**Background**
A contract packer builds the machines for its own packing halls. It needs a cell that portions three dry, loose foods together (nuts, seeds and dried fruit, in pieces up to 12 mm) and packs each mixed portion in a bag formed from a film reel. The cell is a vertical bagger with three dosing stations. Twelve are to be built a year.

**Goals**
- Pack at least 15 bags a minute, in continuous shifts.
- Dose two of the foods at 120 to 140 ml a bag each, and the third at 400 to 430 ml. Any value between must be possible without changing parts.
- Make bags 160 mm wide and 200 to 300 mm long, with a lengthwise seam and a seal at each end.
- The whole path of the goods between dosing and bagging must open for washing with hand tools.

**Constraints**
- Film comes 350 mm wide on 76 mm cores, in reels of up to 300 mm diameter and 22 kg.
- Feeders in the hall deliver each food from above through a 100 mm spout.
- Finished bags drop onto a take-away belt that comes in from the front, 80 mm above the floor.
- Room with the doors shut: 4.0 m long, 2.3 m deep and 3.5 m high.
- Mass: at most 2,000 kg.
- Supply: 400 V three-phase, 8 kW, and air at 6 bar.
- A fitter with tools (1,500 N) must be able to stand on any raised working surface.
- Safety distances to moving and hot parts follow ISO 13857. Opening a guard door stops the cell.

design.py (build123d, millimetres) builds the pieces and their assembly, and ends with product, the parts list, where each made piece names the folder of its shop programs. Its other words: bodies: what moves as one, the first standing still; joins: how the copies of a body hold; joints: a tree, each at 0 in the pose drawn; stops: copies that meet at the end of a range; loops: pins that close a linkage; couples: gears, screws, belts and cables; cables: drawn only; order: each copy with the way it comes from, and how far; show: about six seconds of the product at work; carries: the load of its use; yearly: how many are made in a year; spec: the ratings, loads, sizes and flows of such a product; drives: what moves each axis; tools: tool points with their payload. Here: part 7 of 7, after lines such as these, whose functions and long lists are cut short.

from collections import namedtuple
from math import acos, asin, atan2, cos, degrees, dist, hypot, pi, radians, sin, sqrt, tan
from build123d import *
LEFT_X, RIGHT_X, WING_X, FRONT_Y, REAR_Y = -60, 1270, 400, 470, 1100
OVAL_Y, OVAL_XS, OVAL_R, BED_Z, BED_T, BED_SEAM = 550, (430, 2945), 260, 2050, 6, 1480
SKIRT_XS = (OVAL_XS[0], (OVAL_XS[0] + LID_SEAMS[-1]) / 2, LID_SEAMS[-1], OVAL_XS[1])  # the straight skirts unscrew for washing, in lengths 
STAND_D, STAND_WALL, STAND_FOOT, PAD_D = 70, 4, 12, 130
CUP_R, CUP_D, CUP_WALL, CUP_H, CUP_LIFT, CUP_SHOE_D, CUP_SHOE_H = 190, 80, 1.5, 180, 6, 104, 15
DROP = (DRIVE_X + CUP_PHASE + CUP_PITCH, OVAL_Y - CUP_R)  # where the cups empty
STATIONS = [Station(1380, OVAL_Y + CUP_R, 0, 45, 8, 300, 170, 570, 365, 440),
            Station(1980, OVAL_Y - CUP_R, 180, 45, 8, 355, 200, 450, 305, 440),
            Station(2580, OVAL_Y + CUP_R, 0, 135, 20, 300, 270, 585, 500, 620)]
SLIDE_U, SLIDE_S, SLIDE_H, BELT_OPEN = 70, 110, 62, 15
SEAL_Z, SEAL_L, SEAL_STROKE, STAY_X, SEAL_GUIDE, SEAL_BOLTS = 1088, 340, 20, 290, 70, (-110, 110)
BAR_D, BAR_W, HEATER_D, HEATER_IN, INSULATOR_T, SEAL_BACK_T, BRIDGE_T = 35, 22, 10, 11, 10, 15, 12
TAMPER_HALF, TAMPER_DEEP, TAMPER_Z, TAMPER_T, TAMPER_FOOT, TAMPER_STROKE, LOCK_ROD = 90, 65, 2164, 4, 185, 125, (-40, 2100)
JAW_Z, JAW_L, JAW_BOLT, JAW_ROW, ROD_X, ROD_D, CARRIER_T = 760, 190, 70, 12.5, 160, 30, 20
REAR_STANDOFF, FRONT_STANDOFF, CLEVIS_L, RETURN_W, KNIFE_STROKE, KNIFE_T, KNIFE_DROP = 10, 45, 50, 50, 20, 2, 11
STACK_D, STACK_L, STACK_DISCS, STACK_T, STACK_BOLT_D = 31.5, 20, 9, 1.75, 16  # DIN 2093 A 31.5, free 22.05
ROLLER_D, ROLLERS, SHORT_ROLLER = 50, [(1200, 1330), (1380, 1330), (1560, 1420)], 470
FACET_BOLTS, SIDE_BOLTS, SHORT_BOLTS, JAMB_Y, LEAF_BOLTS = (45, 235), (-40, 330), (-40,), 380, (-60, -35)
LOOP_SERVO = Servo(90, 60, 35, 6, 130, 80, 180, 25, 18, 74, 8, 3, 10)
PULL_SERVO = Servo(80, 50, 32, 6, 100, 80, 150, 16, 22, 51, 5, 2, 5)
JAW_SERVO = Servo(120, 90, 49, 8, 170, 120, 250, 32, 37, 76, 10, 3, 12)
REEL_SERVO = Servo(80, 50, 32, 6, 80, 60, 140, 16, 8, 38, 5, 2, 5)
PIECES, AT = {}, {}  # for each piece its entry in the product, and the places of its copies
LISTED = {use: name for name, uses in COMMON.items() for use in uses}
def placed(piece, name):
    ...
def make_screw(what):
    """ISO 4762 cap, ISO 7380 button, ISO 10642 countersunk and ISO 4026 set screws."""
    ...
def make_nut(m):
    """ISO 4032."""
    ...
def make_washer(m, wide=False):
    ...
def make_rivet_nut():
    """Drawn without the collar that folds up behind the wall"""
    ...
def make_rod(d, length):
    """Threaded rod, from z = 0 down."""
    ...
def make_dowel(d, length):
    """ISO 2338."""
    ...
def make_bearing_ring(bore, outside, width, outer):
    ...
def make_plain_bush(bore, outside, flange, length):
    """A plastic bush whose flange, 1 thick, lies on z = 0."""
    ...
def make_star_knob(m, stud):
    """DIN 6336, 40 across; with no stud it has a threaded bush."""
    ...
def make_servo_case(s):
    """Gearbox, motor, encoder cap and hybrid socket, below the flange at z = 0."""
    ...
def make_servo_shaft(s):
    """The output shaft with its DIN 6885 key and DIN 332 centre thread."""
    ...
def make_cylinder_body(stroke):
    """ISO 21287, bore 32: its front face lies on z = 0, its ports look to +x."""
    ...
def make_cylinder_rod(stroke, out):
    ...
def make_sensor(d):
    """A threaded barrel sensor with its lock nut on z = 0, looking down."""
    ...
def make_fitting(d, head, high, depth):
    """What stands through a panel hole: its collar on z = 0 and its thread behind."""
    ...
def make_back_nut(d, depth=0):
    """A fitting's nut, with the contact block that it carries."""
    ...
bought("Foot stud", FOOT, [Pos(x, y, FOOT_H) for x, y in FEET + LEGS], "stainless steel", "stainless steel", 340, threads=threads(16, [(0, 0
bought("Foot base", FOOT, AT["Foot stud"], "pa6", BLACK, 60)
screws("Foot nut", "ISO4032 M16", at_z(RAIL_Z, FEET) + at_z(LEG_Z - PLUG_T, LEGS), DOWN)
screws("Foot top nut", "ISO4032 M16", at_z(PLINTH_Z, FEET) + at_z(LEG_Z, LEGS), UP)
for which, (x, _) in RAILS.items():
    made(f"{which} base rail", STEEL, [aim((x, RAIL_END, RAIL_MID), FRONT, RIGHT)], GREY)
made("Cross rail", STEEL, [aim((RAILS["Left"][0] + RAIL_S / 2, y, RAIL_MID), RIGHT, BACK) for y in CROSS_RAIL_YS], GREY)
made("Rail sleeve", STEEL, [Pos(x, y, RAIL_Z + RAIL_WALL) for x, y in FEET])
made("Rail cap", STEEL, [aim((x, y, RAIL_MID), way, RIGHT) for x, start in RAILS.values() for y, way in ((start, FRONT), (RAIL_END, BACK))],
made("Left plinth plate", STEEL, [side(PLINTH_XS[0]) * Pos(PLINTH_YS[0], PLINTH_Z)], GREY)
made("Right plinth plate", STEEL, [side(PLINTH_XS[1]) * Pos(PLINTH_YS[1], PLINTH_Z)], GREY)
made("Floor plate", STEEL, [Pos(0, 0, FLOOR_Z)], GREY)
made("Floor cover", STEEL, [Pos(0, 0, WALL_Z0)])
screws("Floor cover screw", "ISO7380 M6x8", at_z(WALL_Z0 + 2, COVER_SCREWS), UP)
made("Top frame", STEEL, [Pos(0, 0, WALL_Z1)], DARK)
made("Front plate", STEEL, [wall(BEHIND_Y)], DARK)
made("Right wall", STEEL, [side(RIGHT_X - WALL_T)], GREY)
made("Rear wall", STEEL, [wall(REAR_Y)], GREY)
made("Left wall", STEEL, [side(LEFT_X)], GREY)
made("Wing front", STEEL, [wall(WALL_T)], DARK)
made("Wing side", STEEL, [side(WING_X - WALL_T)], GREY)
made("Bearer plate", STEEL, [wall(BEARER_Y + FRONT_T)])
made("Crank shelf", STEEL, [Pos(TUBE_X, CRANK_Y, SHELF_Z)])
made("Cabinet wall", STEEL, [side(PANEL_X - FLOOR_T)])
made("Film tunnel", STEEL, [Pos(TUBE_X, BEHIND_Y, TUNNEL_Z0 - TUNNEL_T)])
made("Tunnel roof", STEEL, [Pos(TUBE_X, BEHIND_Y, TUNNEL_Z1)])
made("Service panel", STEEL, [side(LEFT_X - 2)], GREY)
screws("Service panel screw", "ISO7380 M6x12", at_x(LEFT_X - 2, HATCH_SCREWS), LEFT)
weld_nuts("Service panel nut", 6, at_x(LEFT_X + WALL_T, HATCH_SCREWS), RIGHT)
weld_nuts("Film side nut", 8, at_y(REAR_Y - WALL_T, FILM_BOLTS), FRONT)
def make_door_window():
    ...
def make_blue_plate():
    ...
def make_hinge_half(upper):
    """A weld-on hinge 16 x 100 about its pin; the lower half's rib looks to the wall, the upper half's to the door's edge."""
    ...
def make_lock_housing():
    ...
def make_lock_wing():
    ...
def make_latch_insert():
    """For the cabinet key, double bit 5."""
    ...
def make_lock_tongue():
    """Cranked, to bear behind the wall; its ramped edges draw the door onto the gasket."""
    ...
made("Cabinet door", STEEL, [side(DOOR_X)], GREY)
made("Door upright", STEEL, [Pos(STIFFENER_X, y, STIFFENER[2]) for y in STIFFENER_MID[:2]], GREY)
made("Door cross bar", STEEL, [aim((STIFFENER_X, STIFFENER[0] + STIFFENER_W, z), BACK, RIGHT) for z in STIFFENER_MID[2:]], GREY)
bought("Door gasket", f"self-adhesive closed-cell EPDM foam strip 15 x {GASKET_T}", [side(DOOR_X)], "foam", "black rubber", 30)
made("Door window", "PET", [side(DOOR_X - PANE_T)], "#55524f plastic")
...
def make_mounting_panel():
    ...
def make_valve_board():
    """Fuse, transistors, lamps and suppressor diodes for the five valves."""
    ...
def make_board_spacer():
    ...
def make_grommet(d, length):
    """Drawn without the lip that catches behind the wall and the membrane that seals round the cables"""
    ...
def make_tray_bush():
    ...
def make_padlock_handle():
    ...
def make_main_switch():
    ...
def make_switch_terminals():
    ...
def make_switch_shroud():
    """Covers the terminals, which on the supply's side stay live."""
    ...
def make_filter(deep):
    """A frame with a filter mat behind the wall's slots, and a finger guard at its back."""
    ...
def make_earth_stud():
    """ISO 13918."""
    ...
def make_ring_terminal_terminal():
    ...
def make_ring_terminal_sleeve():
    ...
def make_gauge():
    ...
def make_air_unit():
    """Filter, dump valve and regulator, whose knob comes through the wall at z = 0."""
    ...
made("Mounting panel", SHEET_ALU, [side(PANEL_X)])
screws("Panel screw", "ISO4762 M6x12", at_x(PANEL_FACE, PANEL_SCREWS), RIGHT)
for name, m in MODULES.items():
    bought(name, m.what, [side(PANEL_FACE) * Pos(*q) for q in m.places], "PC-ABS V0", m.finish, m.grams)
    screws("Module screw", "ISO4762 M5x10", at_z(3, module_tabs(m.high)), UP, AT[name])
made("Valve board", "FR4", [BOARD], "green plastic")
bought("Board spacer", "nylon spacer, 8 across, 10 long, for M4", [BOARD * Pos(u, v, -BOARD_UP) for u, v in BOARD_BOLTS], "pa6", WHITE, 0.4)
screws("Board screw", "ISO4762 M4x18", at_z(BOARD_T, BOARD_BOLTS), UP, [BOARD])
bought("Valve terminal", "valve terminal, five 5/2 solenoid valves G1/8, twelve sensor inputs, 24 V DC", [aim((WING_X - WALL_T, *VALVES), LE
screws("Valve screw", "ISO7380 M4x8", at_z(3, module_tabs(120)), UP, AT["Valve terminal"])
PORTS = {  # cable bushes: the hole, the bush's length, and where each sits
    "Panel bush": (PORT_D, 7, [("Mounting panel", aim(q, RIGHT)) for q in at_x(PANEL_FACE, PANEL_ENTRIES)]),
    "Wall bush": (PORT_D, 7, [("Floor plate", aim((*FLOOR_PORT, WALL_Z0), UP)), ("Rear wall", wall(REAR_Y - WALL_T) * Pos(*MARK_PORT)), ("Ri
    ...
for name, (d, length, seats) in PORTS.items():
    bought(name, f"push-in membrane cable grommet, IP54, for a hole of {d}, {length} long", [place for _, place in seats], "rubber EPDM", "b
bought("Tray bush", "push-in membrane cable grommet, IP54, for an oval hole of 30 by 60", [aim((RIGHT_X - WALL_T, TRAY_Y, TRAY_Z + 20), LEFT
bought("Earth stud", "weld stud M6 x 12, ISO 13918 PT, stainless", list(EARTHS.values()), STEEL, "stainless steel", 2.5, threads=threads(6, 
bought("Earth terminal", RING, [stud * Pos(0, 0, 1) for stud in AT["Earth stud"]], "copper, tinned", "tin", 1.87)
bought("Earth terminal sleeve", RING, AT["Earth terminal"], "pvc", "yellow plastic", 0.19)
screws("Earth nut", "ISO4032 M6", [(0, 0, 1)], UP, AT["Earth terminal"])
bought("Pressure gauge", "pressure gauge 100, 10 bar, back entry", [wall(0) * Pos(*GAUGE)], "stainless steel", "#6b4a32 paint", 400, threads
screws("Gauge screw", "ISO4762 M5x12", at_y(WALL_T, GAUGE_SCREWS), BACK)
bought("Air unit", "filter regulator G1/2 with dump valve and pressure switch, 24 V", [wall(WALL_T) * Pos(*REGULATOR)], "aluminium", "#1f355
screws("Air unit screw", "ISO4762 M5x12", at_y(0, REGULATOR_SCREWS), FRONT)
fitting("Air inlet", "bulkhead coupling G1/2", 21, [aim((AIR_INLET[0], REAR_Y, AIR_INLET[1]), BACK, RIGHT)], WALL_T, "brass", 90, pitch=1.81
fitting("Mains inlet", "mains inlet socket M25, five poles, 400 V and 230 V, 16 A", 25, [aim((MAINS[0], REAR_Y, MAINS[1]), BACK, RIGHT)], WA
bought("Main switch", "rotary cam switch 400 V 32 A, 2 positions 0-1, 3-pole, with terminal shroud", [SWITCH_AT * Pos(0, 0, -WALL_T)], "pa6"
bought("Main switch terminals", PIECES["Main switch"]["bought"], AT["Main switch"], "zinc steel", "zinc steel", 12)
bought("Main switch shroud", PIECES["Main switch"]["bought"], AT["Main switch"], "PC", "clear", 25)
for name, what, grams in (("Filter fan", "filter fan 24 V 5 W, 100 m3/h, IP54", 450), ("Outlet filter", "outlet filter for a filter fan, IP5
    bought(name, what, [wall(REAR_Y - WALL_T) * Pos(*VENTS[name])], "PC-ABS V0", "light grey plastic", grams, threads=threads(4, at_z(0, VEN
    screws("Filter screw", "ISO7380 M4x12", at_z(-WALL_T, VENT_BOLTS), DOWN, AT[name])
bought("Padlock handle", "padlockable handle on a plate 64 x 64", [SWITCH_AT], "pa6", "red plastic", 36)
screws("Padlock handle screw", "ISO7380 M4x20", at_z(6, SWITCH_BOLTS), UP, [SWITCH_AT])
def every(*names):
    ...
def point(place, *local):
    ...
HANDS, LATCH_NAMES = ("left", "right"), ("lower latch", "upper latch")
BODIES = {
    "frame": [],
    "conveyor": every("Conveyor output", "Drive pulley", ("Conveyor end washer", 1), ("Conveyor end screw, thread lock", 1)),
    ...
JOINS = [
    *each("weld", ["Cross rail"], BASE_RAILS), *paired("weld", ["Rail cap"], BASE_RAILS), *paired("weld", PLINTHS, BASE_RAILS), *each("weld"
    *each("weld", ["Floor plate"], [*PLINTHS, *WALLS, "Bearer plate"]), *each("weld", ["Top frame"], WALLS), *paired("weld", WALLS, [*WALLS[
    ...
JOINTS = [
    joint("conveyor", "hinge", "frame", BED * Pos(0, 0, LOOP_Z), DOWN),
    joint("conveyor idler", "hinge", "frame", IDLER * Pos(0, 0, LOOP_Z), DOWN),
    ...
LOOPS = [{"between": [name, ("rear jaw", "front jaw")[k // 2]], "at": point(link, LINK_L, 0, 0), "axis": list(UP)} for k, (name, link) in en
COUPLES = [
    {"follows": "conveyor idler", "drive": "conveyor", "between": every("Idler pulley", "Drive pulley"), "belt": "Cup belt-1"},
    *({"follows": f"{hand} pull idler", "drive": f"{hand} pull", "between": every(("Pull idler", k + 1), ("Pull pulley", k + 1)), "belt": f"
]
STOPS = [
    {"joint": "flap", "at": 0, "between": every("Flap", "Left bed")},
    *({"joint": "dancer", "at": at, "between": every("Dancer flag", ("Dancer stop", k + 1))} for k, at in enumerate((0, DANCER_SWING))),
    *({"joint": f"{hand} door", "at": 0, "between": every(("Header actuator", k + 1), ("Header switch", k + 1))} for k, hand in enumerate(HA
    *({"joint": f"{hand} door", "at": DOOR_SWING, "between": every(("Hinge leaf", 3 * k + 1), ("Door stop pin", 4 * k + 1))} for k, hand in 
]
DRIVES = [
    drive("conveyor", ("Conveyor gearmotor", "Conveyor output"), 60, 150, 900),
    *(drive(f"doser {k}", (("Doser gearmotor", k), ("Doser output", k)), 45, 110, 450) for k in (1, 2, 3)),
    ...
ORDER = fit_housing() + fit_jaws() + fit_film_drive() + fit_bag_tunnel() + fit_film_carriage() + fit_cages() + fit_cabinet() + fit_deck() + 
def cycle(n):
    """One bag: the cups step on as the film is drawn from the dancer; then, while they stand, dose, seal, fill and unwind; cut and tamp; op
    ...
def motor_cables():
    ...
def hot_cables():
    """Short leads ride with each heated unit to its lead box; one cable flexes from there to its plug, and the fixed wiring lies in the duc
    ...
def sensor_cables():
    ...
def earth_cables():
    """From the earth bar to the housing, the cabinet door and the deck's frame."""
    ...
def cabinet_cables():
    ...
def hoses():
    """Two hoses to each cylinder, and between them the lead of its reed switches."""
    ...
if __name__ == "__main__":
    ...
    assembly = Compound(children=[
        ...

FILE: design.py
        *placed(make_door_window(), "Door window"),  # Door window
        *placed(make_blue_plate(), "Blue plate"),  # Blue plate
        *placed(make_washer(4, wide=True), "Window washer"),  # Window washer
        *placed(make_screw("ISO7380 M4x12"), "Button screw M4x12"),  # Button screw M4x12
        *placed(make_screw("ISO7380 M4x6"), "Button screw M4x6"),  # Button screw M4x6
        *placed(make_hinge_half(upper=False), "Hinge pin half"),  # Hinge pin half
        *placed(make_hinge_half(upper=True), "Hinge socket half"),  # Hinge socket half
        *placed(make_lock_housing(), "Lock housing"),  # Lock housing
        *placed(make_back_nut(22), "Lock housing nut"),  # Lock housing nut
        *placed(make_lock_wing(), "Lock wing"),  # Lock wing
        *placed(make_lock_housing(), "Latch housing"),  # Latch housing
        *placed(make_latch_insert(), "Latch insert"),  # Latch insert
        *placed(make_lock_tongue(), "Lock tongue"),  # Lock tongue
        *placed(make_screw("ISO4762 M6x12"), "Cap screw M6x12"),  # Cap screw M6x12
        *placed(make_leg(), "Leg"),  # Leg
        *placed(make_leg_plug(), "Leg plug"),  # Leg plug
        *placed(make_leg_head(), "Leg head"),  # Leg head
        *placed(make_side_brace(), "Side brace"),  # Side brace
        *placed(make_end_truss(), "End truss"),  # End truss
        *placed(make_long_beam(), "Long beam"),  # Long beam
        *placed(make_cross_beam(tied=True), "Tie beam"),  # Tie beam
        *placed(make_cross_beam(tied=False), "Cross beam"),  # Cross beam
        *placed(make_deck_plate(left=True), "Left deck plate"),  # Left deck plate
        *placed(make_deck_plate(left=False), "Right deck plate"),  # Right deck plate
        *placed(make_motor_collar(), "Motor collar"),  # Motor collar
        *placed(make_cable_tray(), "Cable tray"),  # Cable tray
        *placed(make_tie_sleeve(), "Tie sleeve"),  # Tie sleeve
        *placed(make_screw("ISO4762 M10x60"), "Tie bolt"),  # Tie bolt
        *placed(make_nut(10), "Nut M10"),  # Nut M10
        *placed(make_screw("ISO10642 M8x30"), "Deck screw"),  # Deck screw
        *placed(make_rivet_nut(), "Rivet nut"),  # Rivet nut
        *placed(make_screw("ISO10642 M8x40"), "Beam screw"),  # Beam screw
        *placed(make_screw("ISO4762 M12x30"), "Leg screw"),  # Leg screw
        *placed(make_screw("ISO7380 M4x8"), "Button screw M4x8"),  # Button screw M4x8
        *placed(make_post(), "Post"),  # Post
        *placed(make_post_flange(), "Post flange"),  # Post flange
        *placed(make_post_cap(), "Post cap"),  # Post cap
        *placed(make_cross_tube(), "Cross tube"),  # Cross tube
        *placed(make_pane_bracket(), "Pane bracket"),  # Pane bracket
        *placed(make_pane_clamp(), "Pane clamp"),  # Pane clamp
        *placed(make_corner_pane(), "Corner pane"),  # Corner pane
        *placed(make_middle_pane(), "Middle pane"),  # Middle pane
        *placed(make_end_pane(), "End pane"),  # End pane
        *placed(make_corner_pane(), "Rear panel"),  # Rear panel
        *placed(make_screw("ISO4762 M8x25"), "Cap screw M8x25"),  # Cap screw M8x25
        *placed(make_screw("ISO7380 M6x20"), "Pane screw"),  # Pane screw
        *placed(make_bed(left=True), "Left bed"),  # Left bed
        *placed(make_bed(left=False), "Right bed"),  # Right bed
        *placed(make_bed_rib(), "Bed rib"),  # Bed rib
        *placed(make_kerb(), "Kerb"),  # Kerb
        *placed(make_stand(), "Stand"),  # Stand
        *placed(make_stand_foot(PAD_D), "Stand pad"),  # Stand pad
        *placed(make_stand_foot(STAND_D), "Stand foot"),  # Stand foot
        *placed(make_jack_block(), "Jack block"),  # Jack block
        *placed(make_flap_lug(driven=True), "Drive lug"),  # Drive lug
        *placed(make_flap_lug(driven=False), "Pivot lug"),  # Pivot lug
        *placed(make_screw("ISO4762 M12x35"), "Cap screw M12x35"),  # Cap screw M12x35
        *placed(make_track(straight=True), "Straight track"),  # Straight track
        *placed(make_track(straight=False), "Curved track"),  # Curved track
        *placed(make_screw("ISO4762 M5x16"), "Track screw"),  # Track screw
        *placed(make_dowel(4, 16), "Track dowel"),  # Track dowel
        *placed(make_carriage(), "Carriage"),  # Carriage
        *placed(make_cup_arm(), "Cup arm"),  # Cup arm
        *placed(make_cup(), "Cup"),  # Cup
        *placed(make_cup_collar(), "Cup collar"),  # Cup collar
        *placed(make_cup_shoe(), "Cup shoe"),  # Cup shoe
        *placed(make_screw("ISO10642 M5x16"), "Cup arm screw, thread lock"),  # Cup arm screw, thread lock
        *placed(make_cleat_pin(), "Cleat pin"),  # Cleat pin
        *placed(make_screw("ISO4762 M6x40"), "Cap screw M6x40, thread lock"),  # Cap screw M6x40, thread lock
        *placed(make_cup_belt(), "Cup belt"),  # Cup belt
        *placed(make_servo_case(LOOP_SERVO), "Conveyor gearmotor"),  # Conveyor gearmotor
        *placed(make_servo_shaft(LOOP_SERVO), "Conveyor output"),  # Conveyor output
        *placed(make_screw("ISO10642 M6x16"), "Countersunk screw M6x16"),  # Countersunk screw M6x16
        *placed(make_loop_pulley(driven=True), "Drive pulley"),  # Drive pulley
        *placed(make_loop_pulley(driven=False), "Idler pulley"),  # Idler pulley
        *placed(make_take_up(), "Take-up slide"),  # Take-up slide
        *placed(make_conveyor_axle(), "Conveyor axle"),  # Conveyor axle
        *placed(make_screw("ISO10642 M10x25"), "Conveyor axle screw"),  # Conveyor axle screw
        *placed(make_washer(6, wide=True), "Thick washer M6"),  # Thick washer M6
        *placed(make_screw("ISO4762 M6x20"), "Cap screw M6x20"),  # Cap screw M6x20
        *placed(make_screw("ISO4762 M8x40"), "Cap screw M8x40"),  # Cap screw M8x40
        *placed(make_bearing_ring(25, 52, 15, outer=False), "Conveyor bearing inner ring"),  # Conveyor bearing inner ring
        *placed(make_bearing_ring(25, 52, 15, outer=True), "Conveyor bearing outer ring"),  # Conveyor bearing outer ring
        *placed(make_conveyor_spacer(), "Conveyor spacer"),  # Conveyor spacer
        *placed(make_conveyor_end_washer(), "Conveyor end washer"),  # Conveyor end washer
        *placed(make_screw("ISO4762 M10x20"), "Conveyor end screw, thread lock"),  # Conveyor end screw, thread lock
        *placed(make_flap(), "Flap"),  # Flap
        *placed(make_flap_actuator(), "Flap actuator"),  # Flap actuator
        *placed(make_flap_shaft(), "Flap shaft"),  # Flap shaft
        *placed(make_screw("ISO4762 M5x60"), "Actuator screw, thread lock"),  # Actuator screw, thread lock
        *placed(make_screw("ISO4762 M6x30"), "Flap cross screw, thread lock"),  # Flap cross screw, thread lock
        *placed(make_plain_bush(10, 12, 18, 7), "Flap bush"),  # Flap bush
        *placed(make_flap_pin(), "Flap pin"),  # Flap pin
        *placed(make_screw("ISO7380 M5x8"), "Keeper screw, thread lock"),  # Keeper screw, thread lock
        *placed(make_skirt_end(), "Skirt end"),  # Skirt end
        *placed(make_skirt_side(*SKIRT_XS[:2]), "Long skirt"),  # Long skirt
        *placed(make_skirt_side(*SKIRT_XS[2:]), "Short skirt"),  # Short skirt
        *placed(make_hood_post(), "Hood post"),  # Hood post
        *placed(make_hood_rim(left=True), "Left hood rim"),  # Left hood rim
        *placed(make_hood_rim(left=False), "Right hood rim"),  # Right hood rim
        *placed(make_lid(0), "Left lid"),  # Left lid
        *placed(make_lid(1), "Tower lid"),  # Tower lid
        *placed(make_lid(2), "Middle lid"),  # Middle lid
        *placed(make_lid(3), "Right lid"),  # Right lid
        *placed(make_hood_pillar(), "Hood pillar"),  # Hood pillar
        *placed(make_screw("ISO4762 M8x20"), "Cap screw M8x20"),  # Cap screw M8x20
        *placed(make_screw("ISO7380 M8x20"), "Button screw M8x20"),  # Button screw M8x20
        *placed(make_sensor_tower(), "Sensor tower"),  # Sensor tower
        *placed(make_tower_cap(), "Tower cap"),  # Tower cap
        *placed(make_sensor(18), "Cup home sensor"),  # Cup home sensor
        *placed(make_station_table(), "Station table"),  # Station table
        *placed(make_saddle(), "Saddle"),  # Saddle
        *placed(make_screw("ISO4762 M6x25"), "Cap screw M6x25"),  # Cap screw M6x25
        *placed(make_upright(), "Upright"),  # Upright
        *placed(make_doser_gearmotor(), "Doser gearmotor"),  # Doser gearmotor
        *placed(make_doser_output(), "Doser output"),  # Doser output
        *placed(make_dead_plate(), "Dead plate"),  # Dead plate
        *placed(make_spout(), "Spout"),  # Spout
        *placed(make_dosing_wheel(STATIONS[0]), "Low dosing wheel"),  # Low dosing wheel
        *placed(make_dosing_wheel(STATIONS[2]), "High dosing wheel"),  # High dosing wheel
        *placed(make_wheel_hub(STATIONS[0]), "Low wheel hub"),  # Low wheel hub
        *placed(make_wheel_hub(STATIONS[2]), "High wheel hub"),  # High wheel hub
        *placed(make_cup_disc(), "Cup disc"),  # Cup disc
        *placed(make_cup_sleeve(STATIONS[0]), "Short cup sleeve"),  # Short cup sleeve
        *placed(make_cup_sleeve(STATIONS[2]), "Long cup sleeve"),  # Long cup sleeve
        *placed(make_trim_screw(), "Trim screw"),  # Trim screw
        *placed(make_spreader_cone(), "Spreader cone"),  # Spreader cone
        *placed(make_washer(8), "Washer M8"),  # Washer M8
        *placed(make_rod(8, 180), "Low wheel rod, thread lock"),  # Low wheel rod, thread lock
        *placed(make_rod(8, 260), "High wheel rod, thread lock"),  # High wheel rod, thread lock
        *placed(make_wheel_nut(), "Wheel nut"),  # Wheel nut
        *placed(make_hopper_floor(), "Hopper floor"),  # Hopper floor
        *placed(make_hopper(STATIONS[0]), "Low hopper"),  # Low hopper
        *placed(make_hopper(STATIONS[1]), "Wide hopper"),  # Wide hopper
        *placed(make_hopper(STATIONS[2]), "High hopper"),  # High hopper
        *placed(make_wiper_plate(), "Wiper plate"),  # Wiper plate
        *placed(make_brush(), "Brush"),  # Brush
        *placed(make_screw("ISO7380 M4x6"), "Brush screw, thread lock"),  # Brush screw, thread lock
        *placed(make_screw("ISO7380 M5x12"), "Hopper screw"),  # Hopper screw
        *placed(make_inlet_bridge(), "Inlet bridge"),  # Inlet bridge
        *placed(make_inlet_tube(), "Inlet tube"),  # Inlet tube
        *placed(make_sensor(18), "Level sensor"),  # Level sensor
        *placed(make_star_knob(8, 30), "Star knob M8x30"),  # Star knob M8x30
        *placed(make_rod(12, 440), "Short spindle"),  # Short spindle
        *placed(make_rod(12, 620), "Long spindle"),  # Long spindle
        *placed(make_nut(12), "Spindle nut"),  # Spindle nut
        *placed(make_star_knob(12, 0), "Spindle knob"),  # Spindle knob
        *placed(make_chute(), "Chute"),  # Chute
        *placed(make_chute_ear(), "Chute ear"),  # Chute ear
        *placed(make_tamper_cheek(right=False), "Left tamper cheek"),  # Left tamper cheek
        *placed(make_tamper_cheek(right=True), "Right tamper cheek"),  # Right tamper cheek
        *placed(make_tamper_top(), "Tamper top"),  # Tamper top
        *placed(make_tamper_cover(), "Tamper cover"),  # Tamper cover
        *placed(make_lock_sleeve(), "Lock sleeve"),  # Lock sleeve
        *placed(make_rod(8, 365), "Lock rod"),  # Lock rod
        *placed(make_nut(8), "Nut M8"),  # Nut M8
        *placed(make_star_knob(8, 0), "Lock knob"),  # Lock knob
        *placed(make_cylinder_body(TAMPER_STROKE), "Tamper cylinder"),  # Tamper cylinder
        *placed(make_cylinder_rod(TAMPER_STROKE, 7), "Tamper piston rod"),  # Tamper piston rod
        *placed(make_screw("ISO4762 M6x16"), "Cap screw M6x16"),  # Cap screw M6x16
        *placed(make_screw("ISO4026 M8x30"), "Tamper stud, thread lock"),  # Tamper stud, thread lock
        *placed(make_tamper_rod(), "Tamper rod"),  # Tamper rod
        *placed(make_tamper_head(), "Tamper head"),  # Tamper head
        *placed(make_screw("ISO4762 M8x35"), "Tamper head screw, thread lock"),  # Tamper head screw, thread lock
        *placed(make_filling_tube(), "Filling tube"),  # Filling tube
        *placed(make_backing_tape(), "Backing tape"),  # Backing tape
        *placed(make_funnel(), "Funnel"),  # Funnel
        *placed(make_tube_plate(), "Tube plate"),  # Tube plate
        *placed(make_hanger_post(), "Hanger post"),  # Hanger post
        *placed(make_screw("ISO4762 M10x30"), "Cap screw M10x30"),  # Cap screw M10x30
        *placed(make_format_plate(), "Format plate"),  # Format plate
        *placed(make_forming_shoulder(), "Forming shoulder"),  # Forming shoulder
        *placed(make_screw("ISO4762 M5x18"), "Shoulder screw"),  # Shoulder screw
        *placed(make_format_arm(), "Format arm"),  # Format arm
        *placed(make_star_knob(8, 25), "Star knob M8x25"),  # Star knob M8x25
        *placed(make_belt_carrier(), "Belt carrier"),  # Belt carrier
        *placed(make_belt_pillar(), "Belt pillar"),  # Belt pillar
        *placed(make_slide_bracket(), "Slide bracket"),  # Slide bracket
        *placed(make_washer(10), "Bracket washer"),  # Bracket washer
        *placed(make_slide_body(), "Slide body"),  # Slide body
        *placed(make_slide_table(), "Slide table"),  # Slide table
        *placed(make_servo_case(PULL_SERVO), "Pull gearmotor"),  # Pull gearmotor
        *placed(make_servo_shaft(PULL_SERVO), "Pull output"),  # Pull output
        *placed(make_pull_pulley(driven=True), "Pull pulley"),  # Pull pulley
        *placed(make_pull_pulley(driven=False), "Pull idler"),  # Pull idler
        *placed(make_pull_belt(), "Pull belt"),  # Pull belt
        *placed(make_pull_axle(), "Pull axle"),  # Pull axle
        *placed(make_bearing_ring(15, 32, 9, outer=False), "Pull bearing inner ring"),  # Pull bearing inner ring
        *placed(make_bearing_ring(15, 32, 9, outer=True), "Pull bearing outer ring"),  # Pull bearing outer ring
        *placed(make_pull_spacer(), "Pull spacer"),  # Pull spacer
        *placed(make_pull_end_washer(), "Pull end washer"),  # Pull end washer

        *placed(make_screw("ISO4762 M5x12"), "Pull end screw, thread lock"),  # Pull end screw, thread lock
        *placed(make_belt_shoe(), "Belt shoe"),  # Belt shoe
        *placed(make_washer(6), "Shoe washer"),  # Shoe washer
        *placed(make_screw("ISO4762 M6x50"), "Shoe screw"),  # Shoe screw
        *placed(make_sealing_bar(), "Sealing bar"),  # Sealing bar
        *placed(make_bar_insulator(), "Bar insulator"),  # Bar insulator
        *placed(make_bar_carrier(), "Bar carrier"),  # Bar carrier
        *placed(make_screw("ISO4762 M6x35"), "Sealing bar screw, thread lock"),  # Sealing bar screw, thread lock
        *placed(make_seal_guide(), "Seal guide"),  # Seal guide
        *placed(make_screw("ISO10642 M6x25"), "Seal guide screw, thread lock"),  # Seal guide screw, thread lock
        *placed(make_seal_bridge(), "Seal bridge"),  # Seal bridge
        *placed(make_plain_bush(12, 14, 20, 12), "Seal guide bush"),  # Seal guide bush
        *placed(make_guide_fork(), "Guide fork"),  # Guide fork
        *placed(make_cylinder_body(SEAL_STROKE + 5), "Sealer cylinder"),  # Sealer cylinder
        *placed(make_cylinder_rod(SEAL_STROKE + 5, BRIDGE_T + 3), "Sealer piston rod"),  # Sealer piston rod
        *placed(make_screw("ISO10642 M6x25"), "Sealer cylinder screw"),  # Sealer cylinder screw
        *placed(make_screw("ISO10642 M8x25"), "Countersunk screw M8x25, thread lock"),  # Countersunk screw M8x25, thread lock
        *placed(make_seal_stay(), "Seal stay"),  # Seal stay
        *placed(make_heater(BAR_HEATER_D, BAR_HEATER_L), "Bar heater"),  # Bar heater
        *placed(make_servo_case(JAW_SERVO), "Jaw gearmotor"),  # Jaw gearmotor
        *placed(make_servo_shaft(JAW_SERVO), "Jaw output"),  # Jaw output
        *placed(make_crank_lever(), "Crank lever"),  # Crank lever
        *placed(make_crank_washer(), "Crank washer"),  # Crank washer
        *placed(make_screw("ISO4762 M12x30"), "Crank screw, thread lock"),  # Crank screw, thread lock
        *placed(make_link(), "Link"),  # Link
        *placed(make_plain_bush(16, 18, 24, 11), "Link bush"),  # Link bush
        *placed(make_link_pin(), "Link pin"),  # Link pin
        *placed(make_clip(), "Pin clip"),  # Pin clip
        *placed(make_clevis_block(), "Clevis block"),  # Clevis block
        *placed(make_return_bar(), "Return bar"),  # Return bar
        *placed(make_jaw_rod(), "Jaw rod"),  # Jaw rod
        *placed(make_screw("ISO4762 M12x70"), "Return bar screw, thread lock"),  # Return bar screw, thread lock
        *placed(make_disc_stack(), "Disc spring stack"),  # Disc spring stack
        *placed(make_shoulder_screw(12, STACK_BOLT_D, CARRIER_T + STACK_L), "Front carrier screw, thread lock"),  # Front carrier screw, thread lock
        *placed(make_linear_bush(), "Linear bush"),  # Linear bush
        *placed(make_screw("ISO4762 M6x16"), "Bush screw, thread lock"),  # Bush screw, thread lock
        *placed(make_screw("ISO10642 M8x35"), "Clevis screw, thread lock"),  # Clevis screw, thread lock
        *placed(make_jaw_bar(front=False), "Rear jaw bar"),  # Rear jaw bar
        *placed(make_jaw_bar(front=True), "Front jaw bar"),  # Front jaw bar
        *placed(make_heater(HEATER_D, 180), "Jaw heater"),  # Jaw heater
        *placed(make_screw("ISO4026 M4x6"), "Heater set screw"),  # Heater set screw
        *placed(make_jaw_carrier(front=False), "Rear jaw carrier"),  # Rear jaw carrier
        *placed(make_jaw_standoff(REAR_STANDOFF), "Rear standoff"),  # Rear standoff
        *placed(make_jaw_carrier(front=True), "Front jaw carrier"),  # Front jaw carrier
        *placed(make_jaw_standoff(FRONT_STANDOFF), "Front standoff"),  # Front standoff
        *placed(make_screw("ISO4762 M6x75"), "Front jaw screw, thread lock"),  # Front jaw screw, thread lock
        *placed(make_probe(), "Temperature probe"),  # Temperature probe
        *placed(make_lead_box(), "Lead box"),  # Lead box
        *placed(make_lead_duct(), "Lead duct"),  # Lead duct
        *placed(make_duct_plug(), "Duct plug"),  # Duct plug
        *placed(make_heater_socket(), "Heater socket"),  # Heater socket
        *placed(make_heater_plug(), "Heater plug"),  # Heater plug
        *placed(make_screw("ISO4762 M4x10"), "Cap screw M4x10, thread lock"),  # Cap screw M4x10, thread lock
        *placed(make_cylinder_body(KNIFE_STROKE), "Knife cylinder"),  # Knife cylinder
        *placed(make_cylinder_rod(KNIFE_STROKE, FRONT_BACK + CARRIER_T - HOLDER_Z - HOLDER_L), "Knife piston rod"),  # Knife piston rod
        *placed(make_screw("ISO10642 M6x30"), "Countersunk screw M6x30, thread lock"),  # Countersunk screw M6x30, thread lock
        *placed(make_knife_holder(), "Knife holder"),  # Knife holder
        *placed(make_screw("ISO10642 M8x30"), "Holder screw, thread lock"),  # Holder screw, thread lock
        *placed(make_knife_guide(), "Knife guide"),  # Knife guide
        *placed(make_plain_bush(12, 14, 20, 17), "Knife guide bush"),  # Knife guide bush
        *placed(make_knife(), "Knife"),  # Knife
        *placed(make_bag_chute(), "Bag chute"),  # Bag chute
        *placed(make_bag_guide(), "Bag guide"),  # Bag guide
        *placed(make_bag_hood(), "Bag hood"),  # Bag hood
        *placed(make_film_side(right=False), "Left film side"),  # Left film side
        *placed(make_film_side(right=True), "Right film side"),  # Right film side
        *placed(make_screw("ISO7380 M8x16"), "Film side screw"),  # Film side screw
        *placed(make_roller_axle(2 * FILM_IN), "Long roller axle"),  # Long roller axle
        *placed(make_roller_shell(2 * FILM_IN), "Long roller"),  # Long roller
        *placed(make_roller_axle(SHORT_ROLLER), "Short roller axle"),  # Short roller axle
        *placed(make_roller_shell(SHORT_ROLLER), "Short roller"),  # Short roller
        *placed(make_screw("ISO4762 M8x30"), "Cap screw M8x30"),  # Cap screw M8x30
        *placed(make_dancer_shaft(), "Dancer shaft"),  # Dancer shaft
        *placed(make_dancer_arm(), "Dancer arm"),  # Dancer arm
        *placed(make_dancer_flag(), "Dancer flag"),  # Dancer flag
        *placed(make_plain_bush(20, 23, 30, 7), "Dancer bush"),  # Dancer bush
        *placed(make_dancer_stop(), "Dancer stop"),  # Dancer stop
        *placed(make_sensor(12), "Dancer sensor"),  # Dancer sensor
        *placed(make_servo_case(REEL_SERVO), "Unwind gearmotor"),  # Unwind gearmotor
        *placed(make_servo_shaft(REEL_SERVO), "Unwind output"),  # Unwind output
        *placed(make_screw("ISO7380 M6x16"), "Button screw M6x16"),  # Button screw M6x16
        *placed(make_chuck(driven=True), "Drive chuck"),  # Drive chuck
        *placed(make_chuck(driven=False), "Idle chuck"),  # Idle chuck
        *placed(make_screw("ISO4026 M6x16"), "Chuck set screw, thread lock"),  # Chuck set screw, thread lock
        *placed(make_flange_bearing(), "Flange bearing"),  # Flange bearing
        *placed(make_flange_bearing_ring(), "Flange bearing ring"),  # Flange bearing ring
        *placed(make_screw("ISO4026 M6x6"), "Ring set screw"),  # Ring set screw
        *placed(make_reel_shaft(), "Reel shaft"),  # Reel shaft
        *placed(make_reel_cone(), "Reel cone"),  # Reel cone
        *placed(make_screw("ISO4026 M8x16"), "Cone screw"),  # Cone screw
        *placed(make_draw_collar(), "Draw collar"),  # Draw collar
        *placed(make_screw("ISO4026 M8x20"), "Collar set screw"),  # Collar set screw
        *placed(make_film_reel(), "Film reel"),  # Film reel
        *placed(make_sensor_tab(), "Sensor tab"),  # Sensor tab
        *placed(make_sensor(18), "Mark sensor"),  # Mark sensor
        *placed(make_hoop(FRONT_Y, (*SIDE_BOLTS, JAMB_BOLT)), "Long hoop"),  # Long hoop
        *placed(make_hoop(0, SHORT_BOLTS), "Short hoop"),  # Short hoop
        *placed(make_mast(right=True), "Right mast"),  # Right mast
        *placed(make_mast(right=False), "Left mast"),  # Left mast
        *placed(make_mast_plug(), "Mast plug"),  # Mast plug
        *placed(make_screen_loop(), "Screen loop"),  # Screen loop
        *placed(make_facet_pane(), "Facet pane"),  # Facet pane
        *placed(make_side_pane(JAMB_Y - 1, SIDE_BOLTS), "Long side pane"),  # Long side pane
        *placed(make_side_pane(-2, SHORT_BOLTS), "Short side pane"),  # Short side pane
        *placed(make_jamb(), "Jamb"),  # Jamb
        *placed(make_floor_bearer(), "Floor bearer"),  # Floor bearer
        *placed(make_guard_floor(), "Guard floor"),  # Guard floor
        *placed(make_washer(5, wide=True), "Guard washer"),  # Guard washer
        *placed(make_screw("ISO7380 M5x16"), "Guard screw"),  # Guard screw
        *placed(make_door_pane(), "Door pane"),  # Door pane
        *placed(make_burn_sign(), "Burn sign"),  # Burn sign
        *placed(make_hinge_leaf(rail=False), "Hinge leaf"),  # Hinge leaf
        *placed(make_hinge_leaf(rail=True), "Door rail"),  # Door rail
        *placed(make_plain_bush(8, 10, 15, 10), "Leaf bush"),  # Leaf bush
        *placed(make_screw("ISO7380 M5x20"), "Leaf screw"),  # Leaf screw
        *placed(make_shoulder_screw(6, 8, PIVOT_L), "Pivot screw, thread lock"),  # Pivot screw, thread lock
        *placed(make_dowel(8, 20), "Door stop pin"),  # Door stop pin
        *placed(make_handle(), "Door handle"),  # Door handle
        *placed(make_interlock(), "Door actuator"),  # Door actuator
        *placed(make_interlock(), "Door switch"),  # Door switch
        *placed(make_header_switch(), "Header switch"),  # Header switch
        *placed(make_screw("ISO4762 M5x45"), "Header switch screw"),  # Header switch screw
        *placed(make_header_actuator(), "Header actuator"),  # Header actuator
        *placed(make_roof(), "Roof"),  # Roof
        *placed(make_screen_housing(), "Screen housing"),  # Screen housing
        *placed(make_touch_panel(), "Touch panel"),  # Touch panel
        *placed(make_screen_standoff(), "Screen standoff"),  # Screen standoff
        *placed(make_screen_seal(), "Screen seal"),  # Screen seal
        *placed(make_screen_back(), "Screen back"),  # Screen back
        *placed(make_fitting(22, 29.5, 11, 14), "Emergency stop"),  # Emergency stop
        *placed(make_back_nut(22, 45), "Emergency stop nut"),  # Emergency stop nut
        *placed(make_mushroom(), "Stop mushroom"),  # Stop mushroom
        *placed(make_fitting(22, 29.5, 12, 14), "Push button"),  # Push button
        *placed(make_back_nut(22, 45), "Push button nut"),  # Push button nut
        *placed(make_mounting_panel(), "Mounting panel"),  # Mounting panel
        *placed(make_module(*MODULES["Servo drive"][1:4]), "Servo drive"),  # Servo drive
        *placed(make_screw("ISO4762 M5x10"), "Module screw"),  # Module screw
        *placed(make_module(*MODULES["Jaw drive"][1:4]), "Jaw drive"),  # Jaw drive
        *placed(make_module(*MODULES["Controller"][1:4]), "Controller"),  # Controller
        *placed(make_module(*MODULES["Safety relay"][1:4]), "Safety relay"),  # Safety relay
        *placed(make_module(*MODULES["Power supply"][1:4]), "Power supply"),  # Power supply
        *placed(make_module(*MODULES["Heater relay"][1:4]), "Heater relay"),  # Heater relay
        *placed(make_module(*MODULES["Contactor"][1:4]), "Contactor"),  # Contactor
        *placed(make_module(*MODULES["Circuit breaker"][1:4]), "Circuit breaker"),  # Circuit breaker
        *placed(make_module(*MODULES["Terminal strip"][1:4]), "Terminal strip"),  # Terminal strip
        *placed(make_module(*MODULES["Fuse block"][1:4]), "Fuse block"),  # Fuse block
        *placed(make_module(*MODULES["Heat cut-out"][1:4]), "Heat cut-out"),  # Heat cut-out
        *placed(make_valve_board(), "Valve board"),  # Valve board
        *placed(make_board_spacer(), "Board spacer"),  # Board spacer
        *placed(make_screw("ISO4762 M4x18"), "Board screw"),  # Board screw
        *placed(make_module(110, 120, 70), "Valve terminal"),  # Valve terminal
        *placed(make_grommet(*PORTS["Wall bush"][:2]), "Wall bush"),  # Wall bush
        *placed(make_grommet(*PORTS["Wide wall bush"][:2]), "Wide wall bush"),  # Wide wall bush
        *placed(make_grommet(*PORTS["Deck bush"][:2]), "Deck bush"),  # Deck bush
        *placed(make_grommet(*PORTS["Riser bush"][:2]), "Riser bush"),  # Riser bush
        *placed(make_tray_bush(), "Tray bush"),  # Tray bush
        *placed(make_earth_stud(), "Earth stud"),  # Earth stud
        *placed(make_ring_terminal_terminal(), "Earth terminal"),  # Earth terminal
        *placed(make_ring_terminal_sleeve(), "Earth terminal sleeve"),  # Earth terminal sleeve
        *placed(make_nut(6), "Earth nut"),  # Earth nut
        *placed(make_gauge(), "Pressure gauge"),  # Pressure gauge
        *placed(make_screw("ISO4762 M5x12"), "Air unit screw"),  # Air unit screw
        *placed(make_air_unit(), "Air unit"),  # Air unit
        *placed(make_fitting(21, 27, 30, 14), "Air inlet"),  # Air inlet
        *placed(make_back_nut(21), "Air inlet nut"),  # Air inlet nut
        *placed(make_fitting(25, 33, 28, 14), "Mains inlet"),  # Mains inlet
        *placed(make_back_nut(25), "Mains inlet nut"),  # Mains inlet nut
        *placed(make_main_switch(), "Main switch"),  # Main switch
        *placed(make_switch_terminals(), "Main switch terminals"),  # Main switch terminals
        *placed(make_switch_shroud(), "Main switch shroud"),  # Main switch shroud
        *placed(make_filter(45), "Filter fan"),  # Filter fan
        *placed(make_filter(25), "Outlet filter"),  # Outlet filter
        *placed(make_padlock_handle(), "Padlock handle"),  # Padlock handle
        *placed(make_screw("ISO7380 M4x20"), "Padlock handle screw"),  # Padlock handle screw
    ])

product = {
    "name": "Multi-filling, multi-packing robot cell",
    "yearly": 12,
    "pieces": {LISTED.get(name, name): entry for name, entry in PIECES.items()},
    "bodies": BODIES,
    "joins": JOINS,
    "joints": JOINTS,
    "stops": STOPS,
    "loops": LOOPS,
    "couples": COUPLES,
    "drives": DRIVES,
    "tools": [{"on": "Cup-2", "at": [*DROP, BED_Z + CUP_H / 2], "payload_kg": 1}, {"on": "Front jaw bar-1", "at": point(FRONT_JAW), "payload_kg": 1}],
    # Rails: 400 V 16 A, three phases, from the inlet through main switch and residual-current breaker to the terminal strip. From there
    #   400 V through two contactors to the drives: seven of 3.5 A (10 A peak) for dosers 1-3, conveyor, left and right pull and unwind,
    #     and one of 8 A (24 A peak) for the jaws; a hybrid cable to each motor carries phases, earth, encoder and 24 V brake;
    #   230 V from behind the contactors, one phase each, through 6 A fuses and solid state relays to rear jaw (3.5 A), front jaw (3.5 A) and sealing bar (4.4 A);
    #   24 V 10 A from the fused power supply to controller, touch panel, safety relay, cut-out, drives, brakes, fan, sensors and, fused, the valve board.
    # Controller: inputs for three thermocouples, three level, two dancer, the cup home and print-mark sensors, twelve reed switches, start, and the safety relay's state;
    #   outputs to the three relays and, by the valve board, to the valves of tamper, flap, sealer, knife and belt slides; a field bus to the drives.
    # Two emergency stops, three door switches and the heat cut-out (on the probes' second elements) open the safety relay,
    #   which drops both contactors, the drives' torque (a chain from drive to drive, with their 24 V and bus) and the air unit's dump valve.
    #   Only the reset button, wired to its own input through the contactors' mirror contacts, arms it again; the start button then starts the cycle.
    # Housing, cabinet door and deck frame each have an earth stud; motors and heaters are earthed by their leads, the jaw and sealer carriers by their lead boxes.
    # Each jaw and the sealer has one flexing cable, for heaters, earth and probe, from its lead box to a plug on the lead duct.
    "cables": motor_cables() + hot_cables() + sensor_cables() + cabinet_cables() + earth_cables() + hoses(),
    "order": ORDER,
    "show": cycle(1) + cycle(2) + [{"move": {f"{hand} belt slide": at for hand in HANDS}, "seconds": 0.3} for at in (BELT_OPEN, 0)],
    "carries": [{"on": ["Right deck plate-1"], "newtons": 1500}],
    "spec": {
        "grams": 1750000,
        "volts": 400,
        "watts": 8000,
        "hot": dict.fromkeys(every("Jaw heater", "Bar heater"), 160),
    },
}
